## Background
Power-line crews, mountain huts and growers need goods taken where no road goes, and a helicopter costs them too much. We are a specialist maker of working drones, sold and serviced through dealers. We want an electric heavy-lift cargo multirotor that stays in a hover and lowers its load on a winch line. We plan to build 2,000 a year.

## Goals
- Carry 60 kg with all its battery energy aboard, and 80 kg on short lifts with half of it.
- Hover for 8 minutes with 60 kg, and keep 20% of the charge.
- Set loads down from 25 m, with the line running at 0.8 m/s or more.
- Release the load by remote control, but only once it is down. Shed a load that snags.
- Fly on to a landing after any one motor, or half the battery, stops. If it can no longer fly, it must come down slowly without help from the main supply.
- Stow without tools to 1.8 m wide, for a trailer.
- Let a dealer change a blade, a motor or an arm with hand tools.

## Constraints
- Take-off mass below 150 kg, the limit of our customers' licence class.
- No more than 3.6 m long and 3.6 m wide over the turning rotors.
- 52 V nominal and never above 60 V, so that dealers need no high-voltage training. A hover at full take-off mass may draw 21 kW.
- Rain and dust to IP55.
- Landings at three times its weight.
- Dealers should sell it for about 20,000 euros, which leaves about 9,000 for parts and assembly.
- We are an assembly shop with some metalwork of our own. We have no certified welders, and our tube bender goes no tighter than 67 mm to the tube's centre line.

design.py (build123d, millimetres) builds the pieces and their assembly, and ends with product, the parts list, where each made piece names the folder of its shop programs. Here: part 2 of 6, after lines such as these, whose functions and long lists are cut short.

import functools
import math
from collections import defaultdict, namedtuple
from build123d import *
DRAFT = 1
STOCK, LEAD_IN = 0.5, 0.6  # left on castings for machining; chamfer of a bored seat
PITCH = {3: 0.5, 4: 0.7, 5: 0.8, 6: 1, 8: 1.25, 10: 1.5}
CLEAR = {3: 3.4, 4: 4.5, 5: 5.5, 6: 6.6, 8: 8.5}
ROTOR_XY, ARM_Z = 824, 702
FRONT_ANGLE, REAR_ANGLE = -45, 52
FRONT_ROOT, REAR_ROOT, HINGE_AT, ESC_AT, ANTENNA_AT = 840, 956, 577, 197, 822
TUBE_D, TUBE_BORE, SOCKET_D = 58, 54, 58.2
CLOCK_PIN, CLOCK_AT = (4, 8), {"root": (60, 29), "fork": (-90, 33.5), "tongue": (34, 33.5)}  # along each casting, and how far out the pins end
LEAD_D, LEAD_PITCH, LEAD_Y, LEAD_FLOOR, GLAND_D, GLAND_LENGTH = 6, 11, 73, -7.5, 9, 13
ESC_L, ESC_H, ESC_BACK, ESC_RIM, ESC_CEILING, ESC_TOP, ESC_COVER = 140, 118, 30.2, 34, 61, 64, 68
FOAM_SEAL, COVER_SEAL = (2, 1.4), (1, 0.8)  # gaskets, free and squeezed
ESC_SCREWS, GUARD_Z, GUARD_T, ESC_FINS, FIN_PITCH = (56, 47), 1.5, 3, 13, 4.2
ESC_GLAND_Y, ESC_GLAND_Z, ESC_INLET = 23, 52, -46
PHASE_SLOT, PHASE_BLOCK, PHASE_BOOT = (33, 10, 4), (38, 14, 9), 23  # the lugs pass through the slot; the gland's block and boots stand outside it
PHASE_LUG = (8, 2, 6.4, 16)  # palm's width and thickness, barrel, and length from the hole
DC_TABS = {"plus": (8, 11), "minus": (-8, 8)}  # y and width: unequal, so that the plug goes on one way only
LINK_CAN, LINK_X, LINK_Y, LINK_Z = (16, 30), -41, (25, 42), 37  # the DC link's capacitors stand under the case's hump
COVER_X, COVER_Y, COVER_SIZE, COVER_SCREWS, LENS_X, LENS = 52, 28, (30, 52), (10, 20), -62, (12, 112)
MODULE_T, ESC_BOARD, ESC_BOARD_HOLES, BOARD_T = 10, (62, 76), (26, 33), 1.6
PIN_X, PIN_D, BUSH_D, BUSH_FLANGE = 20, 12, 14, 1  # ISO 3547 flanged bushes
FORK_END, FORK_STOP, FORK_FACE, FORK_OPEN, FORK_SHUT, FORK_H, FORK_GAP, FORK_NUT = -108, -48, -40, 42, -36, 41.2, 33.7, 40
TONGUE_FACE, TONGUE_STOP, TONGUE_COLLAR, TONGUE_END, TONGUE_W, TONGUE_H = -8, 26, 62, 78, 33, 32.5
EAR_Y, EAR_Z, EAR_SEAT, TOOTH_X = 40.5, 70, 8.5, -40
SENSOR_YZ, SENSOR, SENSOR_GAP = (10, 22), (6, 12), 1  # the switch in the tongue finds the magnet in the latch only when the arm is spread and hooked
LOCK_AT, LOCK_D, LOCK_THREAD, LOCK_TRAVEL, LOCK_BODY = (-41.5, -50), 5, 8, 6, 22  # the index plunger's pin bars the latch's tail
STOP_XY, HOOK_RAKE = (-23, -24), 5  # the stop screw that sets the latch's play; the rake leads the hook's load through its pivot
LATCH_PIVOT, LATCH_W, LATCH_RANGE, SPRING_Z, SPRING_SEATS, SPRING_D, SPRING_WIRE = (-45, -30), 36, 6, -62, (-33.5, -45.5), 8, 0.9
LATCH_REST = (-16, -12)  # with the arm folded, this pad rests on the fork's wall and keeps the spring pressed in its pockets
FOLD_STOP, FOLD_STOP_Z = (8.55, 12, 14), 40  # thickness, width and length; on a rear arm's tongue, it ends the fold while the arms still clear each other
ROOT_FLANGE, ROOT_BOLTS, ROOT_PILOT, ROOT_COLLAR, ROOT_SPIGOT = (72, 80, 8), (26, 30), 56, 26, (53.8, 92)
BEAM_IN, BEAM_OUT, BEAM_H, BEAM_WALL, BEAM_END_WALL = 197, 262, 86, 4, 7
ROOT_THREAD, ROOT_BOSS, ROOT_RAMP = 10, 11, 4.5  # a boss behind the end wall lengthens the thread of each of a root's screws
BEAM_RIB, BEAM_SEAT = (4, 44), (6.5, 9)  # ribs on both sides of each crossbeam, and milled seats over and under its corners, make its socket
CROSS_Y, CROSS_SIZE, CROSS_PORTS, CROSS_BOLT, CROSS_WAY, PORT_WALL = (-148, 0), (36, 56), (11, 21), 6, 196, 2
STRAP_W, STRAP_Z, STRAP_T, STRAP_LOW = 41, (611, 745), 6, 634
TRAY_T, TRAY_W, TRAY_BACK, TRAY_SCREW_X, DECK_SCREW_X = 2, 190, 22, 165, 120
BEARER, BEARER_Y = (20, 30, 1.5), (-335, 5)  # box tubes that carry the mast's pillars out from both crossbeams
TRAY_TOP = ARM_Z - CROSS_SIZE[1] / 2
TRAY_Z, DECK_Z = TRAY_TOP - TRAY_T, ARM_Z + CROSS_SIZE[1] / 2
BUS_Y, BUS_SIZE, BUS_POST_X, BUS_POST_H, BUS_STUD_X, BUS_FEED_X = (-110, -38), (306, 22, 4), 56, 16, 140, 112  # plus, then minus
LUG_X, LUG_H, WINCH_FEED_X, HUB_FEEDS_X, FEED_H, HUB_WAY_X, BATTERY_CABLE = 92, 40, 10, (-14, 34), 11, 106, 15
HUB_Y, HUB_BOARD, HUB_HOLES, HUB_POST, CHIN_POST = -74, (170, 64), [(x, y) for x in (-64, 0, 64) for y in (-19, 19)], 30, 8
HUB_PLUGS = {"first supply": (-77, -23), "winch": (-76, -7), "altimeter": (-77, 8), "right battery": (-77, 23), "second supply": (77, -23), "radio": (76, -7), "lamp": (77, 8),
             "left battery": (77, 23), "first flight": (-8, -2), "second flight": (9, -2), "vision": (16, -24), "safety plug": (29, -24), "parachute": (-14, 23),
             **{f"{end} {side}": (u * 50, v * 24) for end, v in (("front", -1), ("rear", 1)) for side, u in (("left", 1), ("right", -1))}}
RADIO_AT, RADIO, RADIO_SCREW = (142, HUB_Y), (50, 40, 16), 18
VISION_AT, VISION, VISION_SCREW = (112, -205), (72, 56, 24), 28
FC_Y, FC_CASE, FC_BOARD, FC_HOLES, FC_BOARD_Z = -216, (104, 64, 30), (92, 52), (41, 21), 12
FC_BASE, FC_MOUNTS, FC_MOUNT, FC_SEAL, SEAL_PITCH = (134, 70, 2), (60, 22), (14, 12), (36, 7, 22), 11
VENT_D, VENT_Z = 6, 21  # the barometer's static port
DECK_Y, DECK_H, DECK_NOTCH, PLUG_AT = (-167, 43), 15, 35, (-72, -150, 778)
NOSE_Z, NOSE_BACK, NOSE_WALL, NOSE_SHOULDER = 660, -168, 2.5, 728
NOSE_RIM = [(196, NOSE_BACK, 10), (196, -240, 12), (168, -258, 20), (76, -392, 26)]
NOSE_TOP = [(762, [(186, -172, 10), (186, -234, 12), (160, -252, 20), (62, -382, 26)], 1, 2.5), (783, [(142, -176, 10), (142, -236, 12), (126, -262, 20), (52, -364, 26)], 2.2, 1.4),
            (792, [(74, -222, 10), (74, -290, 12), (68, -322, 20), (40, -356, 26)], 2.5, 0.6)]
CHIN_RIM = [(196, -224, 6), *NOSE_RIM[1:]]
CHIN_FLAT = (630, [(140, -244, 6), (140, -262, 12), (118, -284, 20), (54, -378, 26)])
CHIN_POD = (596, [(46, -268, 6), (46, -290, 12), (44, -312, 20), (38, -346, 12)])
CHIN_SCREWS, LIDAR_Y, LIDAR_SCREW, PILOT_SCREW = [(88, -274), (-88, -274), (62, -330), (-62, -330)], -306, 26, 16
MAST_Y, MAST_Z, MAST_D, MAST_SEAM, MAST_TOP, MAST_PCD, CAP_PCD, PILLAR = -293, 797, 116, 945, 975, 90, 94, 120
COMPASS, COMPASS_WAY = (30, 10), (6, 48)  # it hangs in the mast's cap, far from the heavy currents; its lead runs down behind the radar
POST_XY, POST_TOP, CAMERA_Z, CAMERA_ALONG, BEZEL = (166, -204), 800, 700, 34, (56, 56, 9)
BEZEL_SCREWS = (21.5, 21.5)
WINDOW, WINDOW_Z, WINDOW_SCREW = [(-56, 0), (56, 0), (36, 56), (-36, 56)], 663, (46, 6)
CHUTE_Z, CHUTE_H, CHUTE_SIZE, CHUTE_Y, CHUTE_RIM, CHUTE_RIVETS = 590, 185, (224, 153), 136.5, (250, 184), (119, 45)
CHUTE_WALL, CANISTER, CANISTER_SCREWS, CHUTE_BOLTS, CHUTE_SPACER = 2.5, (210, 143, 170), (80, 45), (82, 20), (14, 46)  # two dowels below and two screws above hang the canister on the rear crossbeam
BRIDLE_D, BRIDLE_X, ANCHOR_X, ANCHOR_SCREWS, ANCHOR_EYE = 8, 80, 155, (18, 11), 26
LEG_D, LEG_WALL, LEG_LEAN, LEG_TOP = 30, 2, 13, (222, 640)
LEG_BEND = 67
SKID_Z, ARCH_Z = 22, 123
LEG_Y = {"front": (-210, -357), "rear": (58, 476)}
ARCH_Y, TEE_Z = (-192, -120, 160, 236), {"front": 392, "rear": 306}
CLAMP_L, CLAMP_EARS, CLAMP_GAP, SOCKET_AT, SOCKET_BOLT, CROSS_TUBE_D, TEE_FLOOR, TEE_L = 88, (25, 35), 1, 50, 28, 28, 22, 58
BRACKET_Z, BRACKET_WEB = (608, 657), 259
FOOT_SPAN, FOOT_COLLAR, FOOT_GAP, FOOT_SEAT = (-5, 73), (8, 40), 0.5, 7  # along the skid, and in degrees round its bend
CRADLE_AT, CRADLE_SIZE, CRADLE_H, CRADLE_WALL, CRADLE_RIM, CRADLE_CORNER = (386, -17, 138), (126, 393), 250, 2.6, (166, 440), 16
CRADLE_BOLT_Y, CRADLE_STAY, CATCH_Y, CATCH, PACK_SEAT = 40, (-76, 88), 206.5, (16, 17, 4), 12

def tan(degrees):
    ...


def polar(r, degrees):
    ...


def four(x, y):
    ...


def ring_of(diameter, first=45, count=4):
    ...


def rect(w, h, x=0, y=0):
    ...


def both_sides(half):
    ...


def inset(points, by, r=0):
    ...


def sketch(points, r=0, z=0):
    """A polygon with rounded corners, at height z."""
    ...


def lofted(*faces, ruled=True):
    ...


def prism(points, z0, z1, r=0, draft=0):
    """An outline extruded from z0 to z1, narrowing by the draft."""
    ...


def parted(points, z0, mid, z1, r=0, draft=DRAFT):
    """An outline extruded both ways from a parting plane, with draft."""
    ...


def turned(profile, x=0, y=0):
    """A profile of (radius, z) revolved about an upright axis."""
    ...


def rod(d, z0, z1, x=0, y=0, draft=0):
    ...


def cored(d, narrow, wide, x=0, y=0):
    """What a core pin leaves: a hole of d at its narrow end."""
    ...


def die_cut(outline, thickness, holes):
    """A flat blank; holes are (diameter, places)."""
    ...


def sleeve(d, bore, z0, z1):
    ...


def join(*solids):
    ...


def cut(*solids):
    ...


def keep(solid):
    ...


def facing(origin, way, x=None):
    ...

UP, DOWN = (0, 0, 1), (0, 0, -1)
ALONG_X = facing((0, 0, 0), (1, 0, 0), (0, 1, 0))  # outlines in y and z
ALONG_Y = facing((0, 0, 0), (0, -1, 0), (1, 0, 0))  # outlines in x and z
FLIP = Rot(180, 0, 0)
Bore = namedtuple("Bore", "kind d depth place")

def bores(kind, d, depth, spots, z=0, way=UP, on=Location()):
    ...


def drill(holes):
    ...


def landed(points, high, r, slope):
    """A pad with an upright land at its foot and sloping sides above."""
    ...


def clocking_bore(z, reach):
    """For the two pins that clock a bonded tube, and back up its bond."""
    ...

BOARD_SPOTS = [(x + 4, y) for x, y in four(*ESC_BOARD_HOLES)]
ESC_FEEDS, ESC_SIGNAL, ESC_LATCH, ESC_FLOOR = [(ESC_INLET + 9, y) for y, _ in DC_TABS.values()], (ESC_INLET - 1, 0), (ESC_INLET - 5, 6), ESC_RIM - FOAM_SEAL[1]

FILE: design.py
def make_esc_back():
    with BuildPart() as p:
        add(prism(rect(ESC_L, ESC_H), ESC_BACK, ESC_FLOOR, 10))
        join(*(rod(8.6, ESC_FLOOR, ESC_RIM, x, y, 2) for x, y in four(*ESC_SCREWS)))  # these set the gasket's squeeze
        join(*(prism(rect(3, 2 * ESC_SCREWS[1], x), ESC_BACK, 5, 0, 0.6) for x in (-20, 20, ESC_SCREWS[0])), prism(rect(3, 76, 2 - ESC_L / 2), ESC_BACK, 5, 0, 0.6))
        join(*(prism(rect(2 * ESC_SCREWS[0], 2.6, 0, s * ESC_SCREWS[1]), ESC_BACK, 12, 0, 0.6) for s in (-1, 1)))
        join(*(rod(11, ESC_BACK, 0.5 - GUARD_Z, x, y, 0.6) for x, y in four(*ESC_SCREWS)))
        cut(ALONG_X * rod(TUBE_D, -ESC_L, ESC_L), *(cored(CLEAR[4], -GUARD_Z, ESC_RIM, x, y) for x, y in four(*ESC_SCREWS)))
        cut(prism(rect(30, 32, ESC_INLET + 2), ESC_BACK - 1, ESC_RIM, 8))  # the cables' way from the tube
    return p.part


def guard_room():
    return ALONG_X * rod(TUBE_D, -ESC_L, ESC_L) & prism(rect(ESC_L + 8, ESC_H), 0, 40, 0, 2)


def make_esc_guard():
    top = GUARD_Z + GUARD_T
    with BuildPart() as p:
        add(ALONG_X * rod(TUBE_D + 2 * GUARD_T, -ESC_L, ESC_L))
        keep(prism(rect(ESC_L, ESC_H), GUARD_Z, 40, 0, 2))
        add(prism(rect(ESC_L, ESC_H), GUARD_Z, top, 16, DRAFT))
        cut(guard_room(), *(rod(CLEAR[4], 0, top, x, y) for x, y in four(*ESC_SCREWS)))
        for s in (-1, 1):
            cut(*(prism([(x - 9, s * 54), (x + 3, s * 54), (x + 9, s * 40), (x - 3, s * 40)], 0, top, 1.5) for x in (-31.5, -10.5, 10.5, 31.5)))
            cut(prism([(-40, s * 23), (40, s * 23), (30, s * 17), (-30, s * 17)], top, 40, 1, -DRAFT))
    return p.part


def bare_board(size, holes):
    with BuildPart() as p:
        with BuildSketch():
            Rectangle(*size)
            with Locations(*holes):
                Circle(1.6, mode=Mode.SUBTRACT)
        extrude(amount=BOARD_T)
    return p.part


def make_esc_board():
    return bare_board(ESC_BOARD, four(*ESC_BOARD_HOLES))


PHASE_SPOTS, PHASE_Z = [(COVER_X, s * ESC_GLAND_Y + k * LEAD_PITCH) for s in (-1, 1) for k in (-1, 0, 1)], ESC_GLAND_Z - PHASE_LUG[2] / 2  # each terminal lies under its hatch
PHASE_PAD, LINK_SPOTS = 7, [(LINK_X, s * y) for s in (-1, 1) for y in LINK_Y]


def make_power_module():
    low = ESC_CEILING - MODULE_T
    with BuildPart() as p:
        add(prism(rect(66, 80, 4), low, ESC_CEILING, 3))
        join(*(prism(rect(14, wide, ESC_INLET + 12, y), low + 3, low + 7) for y, wide in DC_TABS.values()))
        join(*(prism(rect(21, PHASE_LUG[0], x - 5.5, y), PHASE_Z - PHASE_PAD, PHASE_Z) for x, y in PHASE_SPOTS), *(prism(rect(6, PHASE_LUG[0], x - 13, y), PHASE_Z, low + 6) for x, y in PHASE_SPOTS))
        for s in (-1, 1):  # a laminated bus, both poles in one strip, reaches out under each pair of capacitors
            join(prism(rect(2.5, 20, LINK_X + 11.25, s * 27), LINK_Z, low + 4), prism(rect(21.5, 34, LINK_X + 1.75, s * sum(LINK_Y) / 2), LINK_Z - 2, LINK_Z))
        cut(*(rod(CLEAR[3], low, ESC_CEILING, x, y) for x, y in BOARD_SPOTS), *(rod(4, PHASE_Z - PHASE_PAD, PHASE_Z, x, y) for x, y in PHASE_SPOTS))
    return p.part


def make_phase_gland():
    """Threaded on a motor's three leads before their lugs are crimped, it is pushed into the case with them."""
    (w, h, r), (wide, high, long), boot = PHASE_SLOT, PHASE_BLOCK, GLAND_D / 2 + 0.3
    with BuildPart() as p:
        join(prism(rect(wide, high), 0, long, 3, 2), prism(rect(w + 0.7, h + 0.7), 0, -6, r + 0.35, 2))
        with GridLocations(LEAD_PITCH, 1, 3, 1):
            add(turned([(0, long), (boot, long), (boot - 0.1, long + 5), (boot - 0.4, long + 5), (boot - 0.5, long + 9.5), (boot - 0.8, long + 9.5), (boot - 0.9, PHASE_BOOT), (0, PHASE_BOOT)]))
            cut(rod(LEAD_D, -6, PHASE_BOOT))
    return p.part


# ---------------------------------------------------------------- arm hinge and root

def fork_casting():
    plan = [(FORK_SHUT, -FORK_H), (FORK_OPEN, -FORK_H), (FORK_OPEN, FORK_H), (FORK_SHUT, FORK_H)]
    cheek = [(-40, FORK_FACE), (46, FORK_FACE), (37, 2, 20), (30, 16, 9), (6, 16, 12), (-26, TONGUE_FACE - 1), (-40, TONGUE_FACE - 1)]
    r = SOCKET_D / 2
    with BuildPart() as p:
        add(prism(plan, FORK_FACE, 17, 6, DRAFT))
        join(*(lofted(sketch(rect(5, 2 * FORK_H + 7, x), 0, FORK_FACE), sketch(rect(3, 2 * FORK_H - 4, x), 0, 8)) for x in (-9, 5)))
        keep(ALONG_Y * prism(cheek, -60, 60))
        cut(prism(rect(100, 2 * FORK_GAP - 1.6, 21.5), FORK_FACE, 18, 2, -0.7))
        join(rod(68, FORK_FACE, FORK_END, draft=DRAFT), FLIP * Pos(0, 0, -FORK_FACE) * lofted(sketch(plan, 6), sketch(inset(plan, 0.05, 6), 0, 3), sketch(inset(plan, 3.5, 6), 0, 7)))
        join(*(lofted(sketch(rect(5, 2 * FORK_H + 7, x), 0, FORK_FACE), sketch(rect(2.6, 62, x), 0, FORK_END + 4)) for x in (-9, 5)))
        add(prism(rect(8, 15, -31.5), FORK_FACE, -90, 1, DRAFT))
        join(*(prism(rect(20, 6, LATCH_PIVOT[0] + 2, s * (LATCH_W / 2 + 3.2)), FORK_FACE, LATCH_PIVOT[1] + 8, 1, DRAFT) for s in (-1, 1)))
        join(*(prism(rect(30, 6, LATCH_PIVOT[0] + 7, s * (LATCH_W / 2 + 3.2)), FORK_FACE, LOCK_AT[1] - 8, 1, DRAFT) for s in (-1, 1)))
        cut(turned([(0, FORK_END), (r - 0.3, FORK_END), (r - 1.3, FORK_STOP - STOCK), (24.2, FORK_STOP - STOCK), (24, FORK_FACE), (0, FORK_FACE)]))
    return p.part


FORK_SOCKET = bores("bore", SOCKET_D, FORK_STOP - FORK_END, [(0, 0)], FORK_END, DOWN)
FORK_SLOT = (-20, -14, 6)  # x and z to which the cheeks are milled, and the cutter's radius
FORK_SEATS = [bores("flat", 21, 2, [(PIN_X, 0)], way * (FORK_NUT + 2), (0, 0, way), ALONG_Y) for way in (1, -1)]
FORK_PIN = bores("ream", PIN_D, 2 * FORK_NUT + 3, [(PIN_X, 0)], FORK_NUT, on=ALONG_Y) + bores("ream", 5, LATCH_W + 16, [LATCH_PIVOT], LATCH_W / 2 + 6.5, on=ALONG_Y)
FORK_POCKET = [Bore("flat", SPRING_D + 0.5, 2, facing((SPRING_SEATS[0] - 2, 0, SPRING_Z), (-1, 0, 0)))]
FORK_SETTER = bores("tap", 5, 10, [STOP_XY], FORK_FACE)
FORK_PLUNGER = [hole for s in (1, -1) for hole in bores("tap", LOCK_THREAD, 10, [LOCK_AT], s * (LATCH_W / 2 + 6.5), (0, 0, s), ALONG_Y)]  # in either lug, so that one fork serves both hands
FORK_LOCKS = FORK_PLUNGER + clocking_bore(*CLOCK_AT["fork"])


def make_hinge_fork():
    with BuildPart() as p:
        add(fork_casting())
        cut(prism(rect(90, 2 * FORK_GAP, FORK_SLOT[0] + 45), FORK_SLOT[1], 20, FORK_SLOT[2]))
        drill(FORK_SOCKET + FORK_SEATS[0] + FORK_SEATS[1] + FORK_PIN + FORK_POCKET + FORK_SETTER + FORK_LOCKS)
    return p.part


def tongue_barrel(d):
    return ALONG_Y * turned([(0, -TONGUE_H), (d / 2 - 0.6, -TONGUE_H), (d / 2, 0), (d / 2 - 0.6, TONGUE_H), (0, TONGUE_H)], PIN_X)


def tongue_core():
    """The socket, the cables' passage beside the pin, and the clamp's slit."""
    r = SOCKET_D / 2
    with BuildPart() as p:
        add(turned([(0, TONGUE_END + 1), (r - 0.3, TONGUE_END + 1), (r - 1.1, TONGUE_STOP + STOCK), (27.2, TONGUE_STOP + STOCK), (26.7, TONGUE_FACE - 1), (0, TONGUE_FACE - 1)]))
        cut(tongue_barrel(26), prism(rect(40, 70, PIN_X + 6.9), 0, -12, 0, -2))
        add(prism(rect(3.2, 104), TONGUE_END + 1, 42, 0, 0.6))
    return p.part


def tooth_top(x):
    return TONGUE_COLLAR + (-31 - x) * tan(HOOK_RAKE)


def tongue_casting():
    half = [(TONGUE_W - 0.6, -TONGUE_H, 24), (TONGUE_W, 0, 0), (TONGUE_W - 0.6, TONGUE_H, 24)]
    with BuildPart() as p:
        add(prism(both_sides(half), TONGUE_FACE, TONGUE_COLLAR + 2))
        keep(ALONG_Y * parted([(-40, TONGUE_FACE), (PIN_X + 6, TONGUE_FACE), (40, 8), (40, TONGUE_COLLAR + 2), (-40, TONGUE_COLLAR + 2)], -40, 0, 40))
        join(rod(68, TONGUE_COLLAR, TONGUE_END), tongue_barrel(26), ALONG_Y * parted(rect(2 * EAR_SEAT + 2.4, 16, 0, EAR_Z), -47, 0, 47, 2))
        add(ALONG_Y * parted([(-31, 48), (-31, TONGUE_COLLAR), (TOOTH_X, tooth_top(TOOTH_X)), (TOOTH_X, TONGUE_COLLAR - 3)], -12, 0, 12))
        cut(tongue_core(), ALONG_Y * turned([(0, -34), (BUSH_D / 2 - 0.3, -34), (BUSH_D / 2 - 1, 0), (BUSH_D / 2 - 0.3, 34), (0, 34)], PIN_X))
    return p.part


TONGUE_SOCKET = bores("bore", SOCKET_D, TONGUE_END - TONGUE_STOP, [(0, 0)], TONGUE_END)
TONGUE_PIN = bores("ream", BUSH_D, 2 * TONGUE_H + 2, [(PIN_X, 0)], TONGUE_H, on=ALONG_Y)
EAR_SPOTS = [(s * EAR_Y, EAR_Z) for s in (-1, 1)]
TONGUE_EARS = bores("flat", 10, 1, EAR_SPOTS, EAR_SEAT + 1, on=ALONG_X) + bores("tap", 5, 19, EAR_SPOTS, EAR_SEAT, on=ALONG_X) + bores("drill", CLEAR[5], 7.5, EAR_SPOTS, EAR_SEAT, on=ALONG_X)
TONGUE_HOLES = bores("drill", SENSOR[0] + 0.1, 10, [SENSOR_YZ], -TONGUE_W, DOWN, ALONG_X) + clocking_bore(*CLOCK_AT["tongue"])


def make_hinge_tongue():
    with BuildPart() as p:
        add(tongue_casting())
        drill(TONGUE_SOCKET + TONGUE_PIN + TONGUE_EARS + TONGUE_HOLES)
    return p.part


def make_fold_stop():
    thick, wide, long = FOLD_STOP
    with BuildPart() as p:
        add(ALONG_X * prism(rect(wide, long, 0, FOLD_STOP_Z), TONGUE_W, TONGUE_W + thick, 2, DRAFT))
    return p.part


def fold_range(pad=0):
    """How far an arm folds with a pad of that thickness on its tongue."""
    x, z = FORK_OPEN - PIN_X, FORK_FACE
    return round(math.degrees(math.atan2(x, z) - math.asin((TONGUE_W + pad - PIN_X) / math.hypot(x, z))), 1)


def latch_casting():
    x, z = LATCH_PIVOT
    hook = tooth_top(-34.6) + 0.1
    nub = -34.8 - 48 * tan(LATCH_RANGE)
    low, high = LATCH_REST
    rest = [(TOOTH_X, low - 4, 1), (FORK_SHUT, low, 1), (FORK_SHUT, high, 1), (TOOTH_X, high + 4, 1)]
    profile = [(TOOTH_X, z - 4, 3), *rest, (TOOTH_X, tooth_top(TOOTH_X) + 0.1, 0), (-34.6, hook, 0), (-34.6, hook + 3, 1), (-42, hook + 11, 2), (x - 1, hook + 6, 4), (x, z + 18, 10), (x - 5.5, z + 4, 5),
               (x - 5.5, z - 50, 2), (nub, z - 50, 1), (nub, z - 46, 1), (x + 1, z - 42, 1), (x + 1, z - 9, 2)]
    with BuildPart() as p:
        add(ALONG_Y * parted(profile, -LATCH_W / 2, 0, LATCH_W / 2))
        cut(*(ALONG_Y * cored(4, 0, s * LATCH_W / 2, x, z) for s in (-1, 1)))
    return p.part


LATCH_BORES = bores("ream", 5.1, LATCH_W + 2, [LATCH_PIVOT], LATCH_W / 2, on=ALONG_Y)
LATCH_POCKETS = [Bore("flat", SPRING_D + 0.5, 1.5, facing((SPRING_SEATS[1] + 1.5, 0, SPRING_Z), (1, 0, 0))), *bores("flat", SENSOR[0] + 0.1, 3, [SENSOR_YZ], TOOTH_X, on=ALONG_X)]


def make_arm_latch():  # a sprung hook
    with BuildPart() as p:
        add(latch_casting())
        drill(LATCH_BORES + LATCH_POCKETS)
    return p.part


def make_latch_spring():
    with BuildPart() as p:
        add(sleeve(SPRING_D, SPRING_D - 2 * SPRING_WIRE, 0, SPRING_SEATS[0] - SPRING_SEATS[1]))
    return p.part


def root_casting():
    w, h, t = ROOT_FLANGE
    r, end = ROOT_SPIGOT[0] / 2, ROOT_SPIGOT[1]
    with BuildPart() as p:
        add(prism(rect(w, h), 0, t, 9, DRAFT))
        add(turned([(0, -3), (ROOT_PILOT / 2 - 0.3, -3), (ROOT_PILOT / 2 - 0.1, 0), (33.5, 0), (33.5, t), (30.5, ROOT_COLLAR + STOCK), (r + 1.2, ROOT_COLLAR + STOCK), (r + 0.3, end), (0, end)]))
        join(*(lofted(sketch(rect(3.4, h - 2, x), 0, t), sketch(rect(2.6, 2 * math.sqrt(30 ** 2 - x ** 2), x), 0, ROOT_COLLAR - 2)) for x in (-14, 0, 14)))
        cut(root_core(), *(cored(CLEAR[6], 0, t, x, y) for x, y in four(*ROOT_BOLTS)))
    return p.part


def root_core():
    return turned([(0, -3), (25.2, -3), (25, 10), (22.3, 24), (21.1, ROOT_SPIGOT[1]), (0, ROOT_SPIGOT[1])])


ROOT_PINS = clocking_bore(*CLOCK_AT["root"])


def make_arm_root():
    r, end = ROOT_SPIGOT[0] / 2, ROOT_SPIGOT[1]
    with BuildPart() as p:
        add(root_casting())
        cut(turned([(r, ROOT_COLLAR), (36, ROOT_COLLAR), (36, end + 1), (r - 2, end + 1), (r, end - 1)]))
        drill(ROOT_PINS)
    return p.part


# ---------------------------------------------------------------- centre frame

def root_face(angle, root):
    """Where a port arm's root meets the side beam; z looks along the arm."""
    x, y = polar(root, angle)
    return facing((ROTOR_XY - x, math.copysign(ROTOR_XY, angle) - y, ARM_Z), (*polar(1, angle), 0), (*polar(1, angle + 90), 0))


def beam_place(side):
    return facing((side * BEAM_IN, 0, ARM_Z), (side, 0, 0), (0, 1, 0))


BEAM_ENDS = [beam_place(1).inverse() * root_face(*arm) for arm in ((FRONT_ANGLE, FRONT_ROOT), (REAR_ANGLE, REAR_ROOT))]
BEAM_DEPTH = BEAM_OUT - BEAM_IN
CROSS_SCREWS = [(y + u, v) for y in CROSS_Y for u, v in four(*CROSS_PORTS)]
SEAT_FLOOR, SEAT_GAP = BEAM_DEPTH - BEAM_WALL, CROSS_SIZE[1] + 0.1
SEAT_MOUTH = SEAT_FLOOR - BEAM_RIB[1]


def beam_body(wall=0, end_wall=0):
    half, depth = BEAM_H / 2 - wall, BEAM_DEPTH - wall
    side = [(half, 0, 0), (half - depth * tan(DRAFT), depth, 5 - wall)]
    with BuildPart() as p:
        add(ALONG_X * prism(both_sides(side), -300, 150))
        cut(*(end * prism(rect(400, 200), -end_wall, 150) for end in BEAM_ENDS))
    return p.part


def beam_end_bosses(end):
    """Each boss runs out in a ramp toward the web, so that the core draws."""
    way = math.copysign(1, Plane(end).x_dir.Z)
    section = lambda x, y, size, ramp, z: sketch(rect(size + ramp, size, x + way * ramp / 2, y), 4, z)
    return [end * lofted(section(x, y, ROOT_BOSS + 0.6, ROOT_RAMP, 0.2 - BEAM_END_WALL), section(x, y, ROOT_BOSS, 0, -ROOT_THREAD)) for x, y in four(*ROOT_BOLTS)]


def side_beam_casting():
    with BuildPart() as p:
        add(beam_body())
        cut(beam_body(BEAM_WALL, BEAM_END_WALL), *(rod(CLEAR[CROSS_BOLT], BEAM_DEPTH - BEAM_WALL, BEAM_DEPTH, x, y) for x, y in CROSS_SCREWS))
        join(*(boss for end in BEAM_ENDS for boss in beam_end_bosses(end)))
        thick, deep = BEAM_RIB
        join(*(prism(rect(thick, BEAM_H - 5, y + s * (CROSS_SIZE[0] + thick + 1) / 2), BEAM_DEPTH - 3, BEAM_DEPTH - BEAM_WALL - deep, 0, DRAFT) for y in CROSS_Y for s in (-1, 1)))
        join(*(prism(rect(BEAM_SEAT[0], 14, y + u, v), BEAM_DEPTH - 3, SEAT_MOUTH, 0, DRAFT) for y in CROSS_Y for u, v in four(BEAM_SEAT[1], CROSS_SIZE[1] / 2 + 6)))
    return p.part


def beam_end_bores(end):
    return bores("flat", ROOT_PILOT, BEAM_END_WALL + 1, [(0, 0)], on=end) + bores("tap", 6, ROOT_THREAD + 2, four(*ROOT_BOLTS), on=end)


def make_side_beam():
    with BuildPart() as p:
        add(side_beam_casting())
        cut(*(prism(rect(2 * BEAM_SEAT[1] + BEAM_SEAT[0] + 1, SEAT_GAP, y), SEAT_MOUTH - 1, SEAT_FLOOR) for y in CROSS_Y))
        for end in BEAM_ENDS:
            drill(beam_end_bores(end))
    return p.part


def port_void(w, h, ports, wall, bolt):
    """The void of an extruded box; a screw port stands in each of the box's corners."""
    px, py, x, y = *(at - bolt / 2 - PORT_WALL for at in ports), w / 2 - wall, h / 2 - wall
    right = [(px, -y), (px, -py), (x, -py), (x, py), (px, py), (px, y)]
    return right + [(-u, -v) for u, v in right]


def extrusion(size, voids, half, holes, ports=(), bolt=5):
    with BuildPart() as p:
        add(ALONG_X * prism(rect(*size), -half, half))
        cut(*(ALONG_X * prism(void, -half, half) for void in voids), *(ALONG_X * rod(bolt - PITCH[bolt], -half, half, x, y) for x, y in ports))
        drill(holes)
    return p.part


def port_taps(ports, half, bolt, depth):
    return [hole for way in (1, -1) for hole in bores("tap", bolt, depth, four(*ports), way * half, (0, 0, way), ALONG_X)]


CROSS_HALF, CROSS_VOIDS = BEAM_OUT - BEAM_WALL, [port_void(*CROSS_SIZE, CROSS_PORTS, 2.2, CROSS_BOLT)]
CROSS_WAYS = [(x, 0) for x in (-CROSS_WAY, 0, CROSS_WAY)]
PILLAR_SPOTS = [(x, MAST_Y + y) for x, y in ring_of(MAST_PCD)]
BEARER_X = PILLAR_SPOTS[0][0]
TRAY_TAPS, BEARER_TAPS, DECK_TAPS = ([(s * x, v * CROSS_PORTS[0]) for s in (-1, 1)] for x, v in ((TRAY_SCREW_X, -1), (BEARER_X, -1), (DECK_SCREW_X, 1)))  # in the solid corners
ANCHOR_TAPS = [(s * ANCHOR_X + x, y) for s in (-1, 1) for x, y in four(*ANCHOR_SCREWS)]
CROSS_BORES = (port_taps(CROSS_PORTS, CROSS_HALF, CROSS_BOLT, 23) + bores("drill", 26, CROSS_SIZE[0] + 1, CROSS_WAYS, CROSS_SIZE[0] / 2, on=ALONG_Y)
               + bores("tap", 4, 10.5, TRAY_TAPS + BEARER_TAPS, -CROSS_SIZE[1] / 2, DOWN) + bores("tap", 4, 10.5, DECK_TAPS, CROSS_SIZE[1] / 2)
               + bores("tap", 5, 13.5, ANCHOR_TAPS, CROSS_SIZE[1] / 2) + bores("drill", CLEAR[6], CROSS_SIZE[0] + 1, four(*CHUTE_BOLTS)[:2], CROSS_SIZE[0] / 2, on=ALONG_Y)
               + bores("drill", 6.1, 14, four(*CHUTE_BOLTS)[2:], -CROSS_SIZE[0] / 2, DOWN, ALONG_Y))


def make_crossbeam():
    return extrusion(CROSS_SIZE, CROSS_VOIDS, CROSS_HALF, CROSS_BORES, four(*CROSS_PORTS), CROSS_BOLT)


STRAP_SCREWS = four(*CROSS_PORTS), [(s * CROSS_PORTS[0], STRAP_LOW - ARM_Z) for s in (-1, 1)]


def make_payload_strap():
    low, high = (z - ARM_Z for z in STRAP_Z)
    with BuildPart() as p:
        add(prism([(-STRAP_W / 2, low, 2), (STRAP_W / 2, low, 2), (STRAP_W / 2, high, 7), (-STRAP_W / 2, high, 7)], 0, STRAP_T, 0, DRAFT))
        join(*(lofted(sketch(rect(3, 56, x, low + 30), 0, STRAP_T - 1), sketch(rect(2.2, 22, x, low + 24), 0, 15)) for x in (-18, 0, 18)))
        cut(*(cored(CLEAR[d], 0, STRAP_T, x, y) for d, spots in zip((CROSS_BOLT, 5), STRAP_SCREWS) for x, y in spots))
    return p.part


TRAY = both_sides([(TRAY_W, TRAY_BACK, 4), (TRAY_W, -234, 6), (162, -252, 10), (84, -360, 10)])
TRAY_SCREWS, BEARER_SCREWS, DECK_SCREWS = ([(x, y + v) for x, v in taps for y in CROSS_Y] for taps in (TRAY_TAPS, BEARER_TAPS, DECK_TAPS))
BUS_POSTS, BUS_FEEDS, BUS_STUDS = ([(s * x, y) for y in BUS_Y for s in (-1, 1)] for x in (BUS_POST_X, BUS_FEED_X, BUS_STUD_X))
HUB_POSTS = [(x, HUB_Y + y) for x, y in HUB_HOLES]
FC_SCREWS = [(x, FC_Y + y) for x, y in four(*FC_MOUNTS)]
RADIO_SCREWS, VISION_SCREWS = ([(x + s * reach, y) for s in (-1, 1)] for (x, y), reach in ((RADIO_AT, RADIO_SCREW), (VISION_AT, VISION_SCREW)))
TRAY_WAYS = [(18, [(s * LUG_X, y) for s in (-1, 1) for y in BUS_Y]), (14, [(WINCH_FEED_X, y) for y in BUS_Y] + [(s * HUB_WAY_X, HUB_Y) for s in (-1, 1)])]
TRAY_HOLES = [(CLEAR[4], TRAY_SCREWS + BEARER_SCREWS + PILLAR_SPOTS), (CLEAR[5], BUS_POSTS), (4.2, HUB_POSTS + CHIN_SCREWS), (CLEAR[3], RADIO_SCREWS + VISION_SCREWS + FC_SCREWS),
              (40, [(0, MAST_Y - 12)]), *TRAY_WAYS]


def make_tray():
    return die_cut(TRAY, TRAY_T, TRAY_HOLES)


BEARER_HALF, BEARER_MID = (BEARER_Y[1] - BEARER_Y[0]) / 2, sum(BEARER_Y) / 2
BEARER_SPOTS = [(y - BEARER_MID, 0) for x, y in BEARER_SCREWS + PILLAR_SPOTS if x > 0]
BEARER_BORES = bores("drill", CLEAR[4], BEARER[2] + 1, BEARER_SPOTS, BEARER[1] / 2) + bores("drill", 9, BEARER[2] + 1, BEARER_SPOTS, -BEARER[1] / 2, DOWN)


def make_nose_bearer():
    w, h, wall = BEARER
    return extrusion((w, h), [rect(w - 2 * wall, h - 2 * wall)], BEARER_HALF, BEARER_BORES)


BUS_HOLES = [(CLEAR[5], [(x, 0) for x in (-BUS_POST_X, BUS_POST_X, WINCH_FEED_X, *HUB_FEEDS_X)]), (CLEAR[8], [(s * x, 0) for s in (-1, 1) for x in (BUS_FEED_X, BUS_STUD_X)])]


def make_bus_bar():  # tinned, and insulated but for its contact faces
    return die_cut(inset(rect(*BUS_SIZE[:2]), 0, 3), BUS_SIZE[2], BUS_HOLES)


def deck_bodies(wall=0):
    plan = rect(2 * BEAM_IN - 2, DECK_Y[1] - DECK_Y[0], 0, sum(DECK_Y) / 2)
    hump, top = rect(196, 34, 0, PLUG_AT[1] + 2), PLUG_AT[2] - DECK_Z
    guides = [lofted(sketch(inset(rect(20, long + 22, s * 183, y), wall, 4), 0, DECK_H - 4), sketch(inset(rect(12, long, s * 183, y), wall, 3), 0, 52 - wall)) for s in (-1, 1) for y, long in ((-84, 46), (-36, 14))]
    guides += [prism(inset(rect(12, 44, s * 183, -56), wall, 3), DECK_H - 4, DECK_NOTCH - wall, 0, DRAFT) for s in (-1, 1)]
    return [prism(inset(plan, wall, 6), 0, DECK_H - wall, 0, DRAFT), prism(inset(hump, wall, 6), DECK_H - 4, top - wall, 0, 3), *guides]


def deck_wells():
    return [rod(11.4, DECK_H, 2.5, x, y, 2) for x, y in DECK_SCREWS]


DECK_CABLE = (HUB_PLUGS["safety plug"][0], HUB_Y + HUB_PLUGS["safety plug"][1])

def make_deck_cover():
    with BuildPart() as p:
        join(*deck_bodies())
        cut(*deck_bodies(2.2))
        join(*(rod(16, DECK_H - 1, 0, x, y, 2) for x, y in DECK_SCREWS))
        cut(*deck_wells(), *(rod(CLEAR[4], 0, 3, x, y) for x, y in DECK_SCREWS))
        cut(rod(16, 30, 60, *PLUG_AT[:2]), rod(8, 10, 20, *DECK_CABLE), *(prism(rect(32, 9, s * ANCHOR_X, CROSS_Y[1]), DECK_H, DECK_H - 3, 2, 2) for s in (-1, 1)))
    return p.part


def make_hub_board():
    return bare_board(HUB_BOARD, HUB_HOLES)


def make_flight_board():
    return bare_board(FC_BOARD, four(*FC_HOLES))


def flight_case_rooms():
    w, d, h = FC_CASE
    return [prism(inset(rect(w, d), 2.2, 6), 0, h - 2.2, 0, 2), prism(rect(FC_SEAL[0], d + 12), 0, FC_SEAL[2], 0, 3)]


def flight_case_casting():
    w, d, h = FC_CASE
    with BuildPart() as p:
        join(prism(rect(w, d), 0, h, 6, 2), prism(rect(*FC_BASE[:2]), 0, 3, 6, DRAFT))
        join(*(rod(7, 0, -FOAM_SEAL[1], x, y, 2) for x, y in four(*FC_MOUNTS)))  # these set the gasket's squeeze
        fin = prism(rect(2.2, d - 10), h - 1, h + 7, 0, 2)
        with GridLocations(7, 1, 13, 1):
            add(fin)
        cut(*flight_case_rooms(), *(cored(CLEAR[3], -FOAM_SEAL[1], 3, x, y) for x, y in four(*FC_MOUNTS)))
        join(*(rod(7, h - 1, FC_BOARD_Z + BOARD_T, x, y, 1.5) for x, y in four(*FC_HOLES)))
    return p.part


VENT_SEAT = facing((VENT_Z * tan(2) - FC_CASE[0] / 2, 0, VENT_Z), (-1, 0, tan(2)), (0, 1, 0))
FC_BORES = bores("tap", 3, 8, four(*FC_HOLES), FC_BOARD_Z + BOARD_T, DOWN) + [Bore("drill", VENT_D, 3, VENT_SEAT)]


def make_flight_case():
    with BuildPart() as p:
        add(flight_case_casting())
        drill(FC_BORES)
    return p.part


FC_OUTLINE, FC_BASE_HOLES, FC_GASKET_HOLES = inset(rect(*FC_BASE[:2]), 0, 6), [(CLEAR[3], four(*FC_MOUNTS))], [(7, four(*FC_MOUNTS))]


def make_flight_base():
    return die_cut(FC_OUTLINE, FC_BASE[2], FC_BASE_HOLES)


def make_flight_gasket():
    return die_cut(FC_OUTLINE, FOAM_SEAL[0], FC_GASKET_HOLES)


# ---------------------------------------------------------------- nose and mast

NOSE_DRAFT = 1.5
NOSE_NOTCH = (-210, 726)  # the shell is open behind and below this, for the tray and the arms' cables


def nose_body(inner):
    lean = (NOSE_SHOULDER - NOSE_Z) * tan(NOSE_DRAFT)
    rim, wall = both_sides(NOSE_RIM), NOSE_WALL * inner
    levels = [sketch(inset(rim, wall), 0, NOSE_Z), sketch(inset(rim, wall + lean), 0, NOSE_SHOULDER - 0.4 * inner)]
    levels += [sketch(inset(both_sides(half), within * inner), 0, z - below * inner) for z, half, below, within in NOSE_TOP]
    return lofted(*levels)


def nose_rooms():
    posts = [rod(47, NOSE_SHOULDER - 6, POST_TOP - NOSE_WALL, s * POST_XY[0], POST_XY[1], NOSE_DRAFT) for s in (-1, 1)]
    notch = prism(rect(420, 60, 0, NOSE_NOTCH[0] + 30), NOSE_Z, NOSE_NOTCH[1], 0, 3)
    return [nose_body(1), rod(MAST_D - 2, 785, TRAY_TOP + PILLAR, 0, MAST_Y, 10), *posts, notch]


def camera_seats():
    (x0, y0, _), (x1, y1, _) = NOSE_RIM[2:]
    along = Vector(x1 - x0, y1 - y0).normalized()
    out = Vector(-along.Y, along.X)
    at = Vector(x0, y0, CAMERA_Z) + along * CAMERA_ALONG - out * (CAMERA_Z - NOSE_Z) * tan(NOSE_DRAFT)
    return [facing((s * at.X, at.Y, at.Z), (s * out.X, out.Y, tan(NOSE_DRAFT)), (s * along.X, along.Y, 0)) for s in (1, -1)]


RADAR_SCREWS = [(s * 20, MAST_Y) for s in (-1, 1)]
WINDOW_SEAT = facing((0, NOSE_RIM[3][1] + (WINDOW_Z - NOSE_Z) * tan(NOSE_DRAFT), WINDOW_Z), (0, -1, tan(NOSE_DRAFT)), (1, 0, 0))
WINDOW_SPOTS = [(s * WINDOW_SCREW[0], WINDOW_SCREW[1]) for s in (-1, 1)]
NOSE_BORES = [Bore("drill", 10, 4, seat) for seat in camera_seats()] + [hole for seat in camera_seats() for hole in bores("drill", CLEAR[3], 4, four(*BEZEL_SCREWS), on=seat)]
NOSE_BORES += bores("drill", CLEAR[3], 4, WINDOW_SPOTS, on=WINDOW_SEAT)


def nose_moulding():
    with BuildPart() as p:
        join(nose_body(0), rod(MAST_D + 8, 785, MAST_Z, 0, MAST_Y, 10), *(rod(52, NOSE_SHOULDER - 5, POST_TOP, s * POST_XY[0], POST_XY[1], NOSE_DRAFT) for s in (-1, 1)))
        add(turned([(MAST_D / 2 - 4.6, MAST_Z), (MAST_D / 2 - 2.6, MAST_Z), (MAST_D / 2 - 2.8, MAST_Z + 5), (MAST_D / 2 - 4.4, MAST_Z + 5)], 0, MAST_Y))
        cut(*nose_rooms())
        cut(*(rod(CLEAR[4], 790, MAST_Z, x, y) for x, y in PILLAR_SPOTS), *(rod(CLEAR[3], 790, MAST_Z, x, y) for x, y in RADAR_SCREWS), rod(12, 790, MAST_Z, 0, MAST_Y))
        cut(rod(COMPASS_WAY[0], 790, MAST_Z, 0, MAST_Y + COMPASS_WAY[1]))
        cut(*(rod(14, 790, POST_TOP, s * POST_XY[0], POST_XY[1]) for s in (-1, 1)))
    return p.part


def make_nose_shell():
    with BuildPart() as p:
        add(nose_moulding())
        drill(NOSE_BORES)
    return p.part


def make_nose_plate():
    with BuildPart() as p:
        add(landed(WINDOW, 2.5, 3, 45))
        cut(*(rod(CLEAR[3], 0, 3, x, y) for x, y in WINDOW_SPOTS))
    return p.part


def chin_body(wall=0):
    rim = both_sides(CHIN_RIM)
    levels = [(NOSE_Z, inset(rim, wall)), (NOSE_Z - 7 + 0.4 * wall, inset(rim, 0.15 + 1.1 * wall))]
    levels += [(z + rise * wall, inset(both_sides(half), within * wall)) for (z, half), rise, within in ((CHIN_FLAT, 0.8, 0.8), (CHIN_POD, 1, 0.5))]
    return lofted(*(sketch(outline, 0, z) for z, outline in levels))


def chin_wells():
    return [rod(11.8, CHIN_POD[0], TRAY_Z - 2.5, x, y, DRAFT) for x, y in CHIN_SCREWS]


def chin_notches():
    """The bearers pass through the back wall."""
    return [prism(rect(BEARER[0] + 2, 30, s * BEARER_X, CHIN_RIM[0][1] - 8), TRAY_Z - BEARER[1] - 1, NOSE_Z, 0, -3) for s in (-1, 1)]


def pilot_seat():
    """The middle of the chin's front slope."""
    (z0, (*_, (_, y0, _))), (z1, (*_, (_, y1, _))) = CHIN_FLAT, CHIN_POD
    return facing((0, (y0 + y1) / 2, (z0 + z1) / 2), (0, z1 - z0, y0 - y1), (1, 0, 0))


LIDAR_SPOTS, PILOT_SPOTS = [(s * LIDAR_SCREW, LIDAR_Y) for s in (-1, 1)], [(s * PILOT_SCREW, 0) for s in (-1, 1)]
PILOT_WALL = 2.72  # the chin's wall there
CHIN_BORES = bores("drill", CLEAR[3], 4, PILOT_SPOTS, on=pilot_seat()) + bores("drill", 8, 4, [(0, 0)], on=pilot_seat())


def chin_moulding():
    with BuildPart() as p:
        add(chin_body())
        cut(chin_body(NOSE_WALL), *chin_notches())
        within = chin_body(1) + prism(rect(240, 120, 0, MAST_Y - 10), NOSE_Z - 2, TRAY_Z + 1)
        join(*(rod(16.4, CHIN_POD[0], TRAY_Z, x, y, DRAFT) & within for x, y in CHIN_SCREWS))
        cut(*chin_wells(), *(rod(CLEAR[3], TRAY_Z - 3, TRAY_Z, x, y) for x, y in CHIN_SCREWS))
        cut(*(rod(d, CHIN_POD[0], CHIN_POD[0] + 3, x, y) for d, (x, y) in [(10, (0, LIDAR_Y)), *((CLEAR[3], at) for at in LIDAR_SPOTS)]))
    return p.part


def make_chin_shell():
    with BuildPart() as p:
        add(chin_moulding())
        drill(CHIN_BORES)
    return p.part


def bezel_wells():
    return [rod(38, BEZEL[2], 2, draft=DRAFT), *(cored(CLEAR[3], 0, BEZEL[2], x, y) for x, y in four(*BEZEL_SCREWS))]


def bezel_room():
    return prism(inset(rect(*BEZEL[:2]), 2, 6), 0, BEZEL[2] - 2, 0, 8)


def make_camera_bezel():
    with BuildPart() as p:
        add(landed(rect(*BEZEL[:2]), BEZEL[2], 6, 9))
        cut(bezel_room())
        add(rod(42.4, BEZEL[2] - 1, 2, draft=DRAFT))
        join(*(rod(9.6, BEZEL[2] - 1, 0, x, y, DRAFT) for x, y in four(*BEZEL_SCREWS)))
        cut(*bezel_wells())
    return p.part


RADOME_H = MAST_SEAM - MAST_Z
CAP_D, CAP_H, CAP_SEAT, CAP_WALL = MAST_D, MAST_TOP - MAST_SEAM, 14, 2.4


def radome_room():
    return rod(MAST_D - 5, 0, RADOME_H - 2.5, draft=0.7)


def make_radome():
    with BuildPart() as p:
        add(rod(MAST_D, 0, RADOME_H, draft=0.7))
        cut(radome_room(), rod(82, RADOME_H - 3, RADOME_H), rod(COMPASS_WAY[0], RADOME_H - 3, RADOME_H, 0, COMPASS_WAY[1]))
        join(*(rod(7, RADOME_H - 1, RADOME_H - 13, x, y, 0.5) for x, y in ring_of(CAP_PCD)))
        cut(*(rod(2.4, RADOME_H, RADOME_H - 13, x, y) for x, y in ring_of(CAP_PCD)))
    return p.part


def radome_cap_body(wall=0):
    r = CAP_D / 2 - wall
    return turned([(0, 0), (r, 0), (r - 0.6, CAP_H - 13 - wall / 3, 6), (r - 8 + wall / 3, CAP_H - wall, 6), (0, CAP_H - wall)])


def make_radome_cap():
    with BuildPart() as p:
        add(radome_cap_body())
        cut(radome_cap_body(CAP_WALL))
        add([notch & radome_cap_body(1) for notch in cap_wells(CAP_WALL)] + [rod(7.4, CAP_SEAT - 2, 0, x, y, DRAFT) for x, y in ring_of(CAP_PCD)])
        cut(*cap_wells(), *(cored(3.2, CAP_SEAT, 0, x, y) for x, y in ring_of(CAP_PCD)))
    return p.part


def cap_wells(wall=0):
    """The screws' notches, open to the side."""
    return [Rot(0, 0, a) * prism(inset(rect(24, 8, CAP_PCD / 2 + 8), -wall, 3.9), CAP_H, CAP_SEAT - wall, 0, DRAFT) for a in range(45, 360, 90)]


# ---------------------------------------------------------------- parachute box

CHUTE_PLACE = Pos(0, CHUTE_Y, CHUTE_Z)
CHUTE_FRONT = facing((0, -CHUTE_SIZE[1] / 2, 0), (0, -1, -tan(DRAFT)), (1, 0, 0))  # the tub's drafted front wall
CHUTE_SPOTS, CHUTE_LEAD = [(x, ARM_Z - CHUTE_Z + z) for x, z in four(*CHUTE_BOLTS)], (0, ARM_Z - CHUTE_Z)
CHUTE_BORES = bores("drill", CHUTE_SPACER[0] + 0.5, 4, CHUTE_SPOTS, on=CHUTE_FRONT) + bores("drill", 8, 4, [CHUTE_LEAD], on=CHUTE_FRONT)
CANISTER_FACE = CROSS_Y[1] + CROSS_SIZE[0] / 2 + CHUTE_SPACER[1] - CHUTE_Y


def chute_rooms():
    """The hollow, and the rim's open notches, out of which the bridle lifts."""
    notches = [prism(rect(BRIDLE_D + 1, 24, s * BRIDLE_X, 8 - CHUTE_RIM[1] / 2), CHUTE_H - BRIDLE_D, CHUTE_H, 0, -3) for s in (-1, 1)]
    return [prism(inset(rect(*CHUTE_SIZE), CHUTE_WALL, 14), CHUTE_WALL, CHUTE_H, 0, -DRAFT), *notches]


def chute_tub_moulding():
    with BuildPart() as p:
        join(prism(rect(*CHUTE_SIZE), 0, CHUTE_H, 14, -DRAFT), prism(rect(*CHUTE_RIM), CHUTE_H - 3, CHUTE_H, 18))
        join(*(prism(rect(14, 8, x - math.copysign(3, x), y), CHUTE_H - 1, CHUTE_H - 14, 3.9, DRAFT) for x, y in four(*CHUTE_RIVETS)))
        join(*(lofted(sketch(rect(CHUTE_SIZE[0] + 9, 1.2, 0, y), 0, 4), sketch(rect(CHUTE_SIZE[0] + 18, 4.4, 0, y), 0, CHUTE_H - 2)) for y in (-CHUTE_RIVETS[1], CHUTE_RIVETS[1])))
        join(*(rod(6, CHUTE_H, CHUTE_H + FOAM_SEAL[1], x, y, 2) for x, y in four(*CHUTE_RIVETS)))  # these set the seal's squeeze
        cut(*chute_rooms(), *(rod(3, CHUTE_H - 14, CHUTE_H + 2, x, y) for x, y in four(*CHUTE_RIVETS)))
        cut(*(rod(CLEAR[4], 0, 3, x, y) for x, y in four(*CANISTER_SCREWS)))
    return p.part


def make_parachute_tub():
    with BuildPart() as p:
        add(chute_tub_moulding())
        drill(CHUTE_BORES)
    return p.part


def chute_lid_body(wall=0):
    plan = inset(rect(CHUTE_SIZE[0] + 2, CHUTE_SIZE[1] + 14), wall, 14)
    return lofted(sketch(plan), sketch(inset(plan, 0.8), 0, 18 - wall / 2), sketch(inset(plan, 10 - wall / 2), 0, 27 - wall))


def make_parachute_lid():  # its four push rivets let go at 200 N together, a tenth of what the gas generator gives
    with BuildPart() as p:
        join(chute_lid_body(), prism(rect(*CHUTE_RIM), 0, 2.5, 18))
        join(*(prism(rect(CHUTE_SIZE[0] + 12, 2.6, 0, y), 2, 17, 0, DRAFT) for y in (-62, -28, 28, 62)))
        cut(chute_lid_body(2.4), *(rod(3.2, 0, 3, x, y) for x, y in four(*CHUTE_RIVETS)))
    return p.part


# ---------------------------------------------------------------- landing gear

def leg_plane(side):
    """x runs aft and y up the legs; z looks to port."""
    return facing((side * LEG_TOP[0], 0, LEG_TOP[1]), (1, 0, side * tan(LEG_LEAN)), (0, 1, 0))


def down_the_leg(z):
    return (z - LEG_TOP[1]) / math.cos(math.radians(LEG_LEAN))


def leg_x(z):
    return LEG_TOP[0] + (LEG_TOP[1] - z) * tan(LEG_LEAN)


def leg_station(end, s):
    """A place on a leg's axis, s below its top, in the legs' plane; y runs up the leg."""
    top, foot = LEG_Y[end]
    return Pos(top, 0) * Rot(0, 0, math.degrees(math.atan2(foot - top, -down_the_leg(SKID_Z)))) * Pos(0, -s)


def outward(side):
    return Rot(0, 0 if side > 0 else 180, 0)


def tee_seat(end, side):
    """The split plane of a cross tube's clamp; z looks inward."""
    top, foot = LEG_Y[end]
    at = leg_plane(side) * leg_station(end, math.hypot(foot - top, down_the_leg(SKID_Z)) * down_the_leg(TEE_Z[end]) / down_the_leg(SKID_Z))
    up, inward = Plane(at).y_dir, Vector(-side, 0, 0)
    z = (inward - up * inward.dot(up)).normalized()
    return facing(at.position, z, up.cross(z))


def tee_angle(end):
    return math.degrees(math.asin(-Plane(tee_seat(end, 1)).y_dir.X))


def landing_path():
    skid, arch = down_the_leg(SKID_Z), down_the_leg(ARCH_Z)
    tops = [tuple(leg_station(end, 4).position)[:2] for end in LEG_Y]
    return [tops[0], (LEG_Y["front"][1], skid), *zip(ARCH_Y, (skid, arch, arch, skid)), (LEG_Y["rear"][1], skid), tops[1]]


def landing_bores(side):
    back, holes = leg_plane(side).inverse(), []
    for end in LEG_Y:
        holes += bores("drill", CLEAR[5], LEG_D + 1, [(0, SOCKET_BOLT)], LEG_D / 2, on=leg_station(end, SOCKET_AT))
        holes += bores("drill", 3.4, 4, [(0, 0)], -LEG_D / 2, DOWN, back * tee_seat(end, side))
    return holes + bores("drill", CLEAR[5], LEG_D + 1, [(side * leg_x(ARCH_Z), CRADLE_AT[1] + s * CRADLE_BOLT_Y) for s in (-1, 1)], ARCH_Z + LEG_D / 2, on=back)


def bent_tube(points, radius, d, wall):
    with BuildPart() as p:
        with BuildLine() as path:
            FilletPolyline(*points, radius=radius)
        with BuildSketch(Plane(path.line @ 0, z_dir=path.line % 0)):
            Circle(d / 2)
            Circle(d / 2 - wall, mode=Mode.SUBTRACT)
        sweep()
    return p.part


def landing_frame(side):
    with BuildPart() as p:
        add(bent_tube(landing_path(), LEG_BEND, LEG_D, LEG_WALL))
        drill(landing_bores(side))
    return p.part


def make_left_landing_frame():
    return landing_frame(1)


def make_right_landing_frame():
    return landing_frame(-1)


CLAMP_D, CAP_BOSS = LEG_D + 8, LEG_D / 2 + 6.5


def leg_seat(length=CLAMP_L + 8):
    return ALONG_Y * rod(LEG_D, -length / 2, length / 2)


def clamp_shell(ears, low, ear_t, length=CLAMP_L, shift=0):
    """Half a sleeve round the leg, with its ears, from the height low up."""
    with BuildPart() as p:
        add(ALONG_Y * rod(CLAMP_D, -length, length))
        keep(prism(rect(CLAMP_D + 4, length, 0, shift), low, CLAMP_D, 0, 2))
        join(*(prism(rect(2 * CLAMP_EARS[0] + 13, 13, 0, y), low, low + ear_t, 4.5, DRAFT) for y in ears))
    return p.part


def leg_cap(ears, bolt_y, bolt_d):
    with BuildPart() as p:
        join(clamp_shell(ears, CLAMP_GAP, 5), rod(12, 14, CAP_BOSS, 0, bolt_y, 5))
        cut(leg_seat(), cored(bolt_d, 14, CLAMP_D, 0, bolt_y), *(cored(CLEAR[5], 0, 7, s * CLAMP_EARS[0], y) for s in (-1, 1) for y in ears))
    return p.part


def make_tee_cap():
    return leg_cap((-CLAMP_EARS[1], CLAMP_EARS[1]), 0, CLEAR[4])


def make_socket_cap():
    return leg_cap((-CLAMP_EARS[1],), SOCKET_BOLT, CLEAR[5])


def tee_casting(end):
    seat = Rot(tee_angle(end), 0, 0)
    with BuildPart() as p:
        add(seat * ALONG_Y * rod(CLAMP_D, -CLAMP_L, CLAMP_L))
        keep(prism(rect(CLAMP_D + 4, CLAMP_L), -12, CLAMP_D, 0, DRAFT))
        for y in (-CLAMP_EARS[1], CLAMP_EARS[1]):
            add(prism(rect(2 * CLAMP_EARS[0] + 14, 14, 0, (seat * Pos(0, y, 4)).position.Y), -12, 20, 4, 0.6) & seat * prism(rect(99, 120), -1, 8))
        join(rod(CROSS_TUBE_D + 9, -8, TEE_L, draft=DRAFT), lofted(sketch(rect(4.4, 78, 0, -3), 0, 9), sketch(rect(3, 30), 0, TEE_L - 8)))
        cut(seat * prism(rect(99, 140), 0, -40), seat * leg_seat(120))
        cut(rod(CROSS_TUBE_D + 0.1, TEE_FLOOR, TEE_L, draft=-0.7), rod(CROSS_TUBE_D - 3, TEE_FLOOR, 0, draft=DRAFT))
    return p.part


def tee_bores(end):
    return bores("tap", 5, 10.5, four(*CLAMP_EARS), 0, DOWN, Rot(tee_angle(end), 0, 0))


def tee(end):
    with BuildPart() as p:
        add(tee_casting(end))
        drill(tee_bores(end))
    return p.part


def make_front_tee():
    return tee("front")


def make_rear_tee():
    return tee("rear")


def cross_tube_half(end):
    return round(leg_x(TEE_Z[end]) - TEE_FLOOR - 0.1, 1)


def cross_tube(end):
    with BuildPart() as p:
        add(ALONG_X * sleeve(CROSS_TUBE_D, CROSS_TUBE_D - 3, -cross_tube_half(end), cross_tube_half(end)))
    return p.part


def make_front_cross_tube():
    return cross_tube("front")


def make_rear_cross_tube():
    return cross_tube("rear")


def bracket_bar(wall=0, web=0):
    """The channel between the two sockets: level on top, upright outside."""
    low, high = (down_the_leg(z) for z in BRACKET_Z)
    front, back, reach = 1.25 * wall - 203, 54 - 1.25 * wall, 42
    outer = rect(196 - 2.5 * wall, high - reach * tan(LEG_LEAN) - low - 1.5 - 2 * wall, sum(CROSS_Y) / 2, (high - reach * tan(LEG_LEAN) + low + 1.5) / 2)
    with BuildPart() as p:
        add(lofted(sketch(rect(back - front, high - low - 2 * wall, (front + back) / 2, (low + high) / 2)), sketch(outer, 0, reach)))
        cut(leg_plane(1).inverse() * ALONG_X * prism(rect(900, 400, 0, LEG_TOP[1]), BRACKET_WEB - web, 320))
    return p.part


def bracket_rooms():
    seat = leg_seat(200) & prism(rect(LEG_D + 4, 110, 0, SOCKET_AT - 4 - 55 + 0.3), 0, 20, 0, DRAFT)
    sleeve_wall = prism(rect(LEG_D + 7, 110, 0, SOCKET_AT - 55), -1, 45, 0, -DRAFT)
    return [bracket_bar(3.6, 7) - [leg_station(end, SOCKET_AT) * sleeve_wall for end in LEG_Y], *(leg_station(end, SOCKET_AT) * seat for end in LEG_Y)]


def bracket_casting():
    with BuildPart() as p:
        add(bracket_bar())
        for end in LEG_Y:
            with Locations(leg_station(end, SOCKET_AT)):
                join(clamp_shell((-CLAMP_EARS[1],), 0, 8, CLAMP_L + 8, 4), rod(12, 14, CLAMP_D / 2 + 4, 0, SOCKET_BOLT, 5))
        cut(*bracket_rooms())
    return p.part


def bracket_bores():
    holes = [hole for end in LEG_Y for depth, spots, z in ((10.5, [(s * CLAMP_EARS[0], -CLAMP_EARS[1]) for s in (-1, 1)], 0), (10.5, [(0, SOCKET_BOLT)], LEG_D / 2))
             for hole in bores("tap", 5, depth, spots, z, DOWN, leg_station(end, SOCKET_AT))]
    return holes + bores("tap", 5, 9.5, [(y + s * CROSS_PORTS[0], STRAP_LOW) for y in CROSS_Y for s in (-1, 1)], BRACKET_WEB, on=leg_plane(1).inverse() * ALONG_X)


@functools.cache
def make_left_leg_bracket():
    with BuildPart() as p:
        add(bracket_casting())
        drill(bracket_bores())
    return p.part


def make_right_leg_bracket():
    with BuildPart() as p:
        add(mirror(make_left_leg_bracket(), Plane.XY, mode=Mode.PRIVATE))
    return p.part


def foot_place(end):
    """Where the skid begins to bend up into a leg, in the legs' plane; x looks toward that leg."""
    top, foot = LEG_Y[end]
    turn, way = 90 + math.degrees(math.atan2(abs(foot - top), -down_the_leg(SKID_Z))), math.copysign(1, foot)
    return Pos(foot - way * LEG_BEND * tan(turn / 2), down_the_leg(SKID_Z)) * outward(way)


def round_the_bend(degrees, inward=0):
    x, y = polar(LEG_BEND - inward, degrees - 90)
    return x, y + LEG_BEND


def bent_rod(d, start, end):
    with BuildPart() as p:
        with BuildSketch(Plane.YZ):
            Circle(d / 2)
        revolve(axis=Axis((0, LEG_BEND, 0), UP), revolution_arc=end - start)
    return p.part.solid().rotate(Axis((0, LEG_BEND, 0), UP), start)


FOOT_SCREWS = [round_the_bend(sum(FOOT_COLLAR) / 2, 28), (FOOT_SPAN[1] - 13, -4)]


def foot_groove():
    with BuildPart() as p:
        with BuildLine():
            FilletPolyline((FOOT_SPAN[0] - 3, 0), (LEG_BEND, 0), (LEG_BEND, LEG_BEND + 3), radius=LEG_BEND)
        with BuildSketch(Plane.YZ.offset(FOOT_SPAN[0] - 3)):
            Circle(LEG_D / 2 - 0.2)
        sweep()
    return p.part.solid()


@functools.cache
def make_left_foot_half():
    start, end = FOOT_COLLAR
    ear = [round_the_bend(start, 12), round_the_bend(end, 12), (*round_the_bend(end + 4, 35), 6), (*round_the_bend(start - 4, 35), 6)]
    with BuildPart() as p:
        join(ALONG_X * turned([(0, FOOT_SPAN[0]), (SKID_Z, FOOT_SPAN[0], 2), (SKID_Z, FOOT_SPAN[1], 5), (0, FOOT_SPAN[1])]), bent_rod(LEG_D + 9, start, end), prism(ear, 0, FOOT_SEAT))
        cut(prism(rect(200, 200), -30, FOOT_GAP), foot_groove())
        cut(*(rod(CLEAR[5], 0, FOOT_SEAT, x, y) for x, y in FOOT_SCREWS), rod(12, FOOT_SEAT, SKID_Z, *FOOT_SCREWS[1]))
    return p.part


def make_right_foot_half():
    with BuildPart() as p:
        add(mirror(make_left_foot_half(), Plane.XY, mode=Mode.PRIVATE))
    return p.part


# ---------------------------------------------------------------- cradles and batteries

SADDLE_X = leg_x(ARCH_Z) - CRADLE_AT[0]
CRADLE_BOLTS, CRADLE_STAYS = [(SADDLE_X, s * CRADLE_BOLT_Y) for s in (-1, 1)], [(CRADLE_STAY[0], s * CRADLE_STAY[1]) for s in (-1, 1)]


def cradle_plan():
    x, y, c = CRADLE_SIZE[0] / 2, CRADLE_SIZE[1] / 2, CRADLE_CORNER
    return both_sides([(x - c, -y, 6), (x, c - y, 6), (x, y - c, 6), (x - c, y, 6)])


def cradle_room():
    return prism(inset(cradle_plan(), CRADLE_WALL), CRADLE_WALL, CRADLE_H, 0, -DRAFT)


def cradle_walls(long):
    """The outer faces of the two long walls, or of the two ends; y runs up them."""
    wall = facing((CRADLE_SIZE[not long] / 2, 0, 0), (1, 0, -tan(DRAFT)), (0, 1, 0))
    return [Rot(0, 0, turn + 90 * (not long)) * wall for turn in (0, 180)]
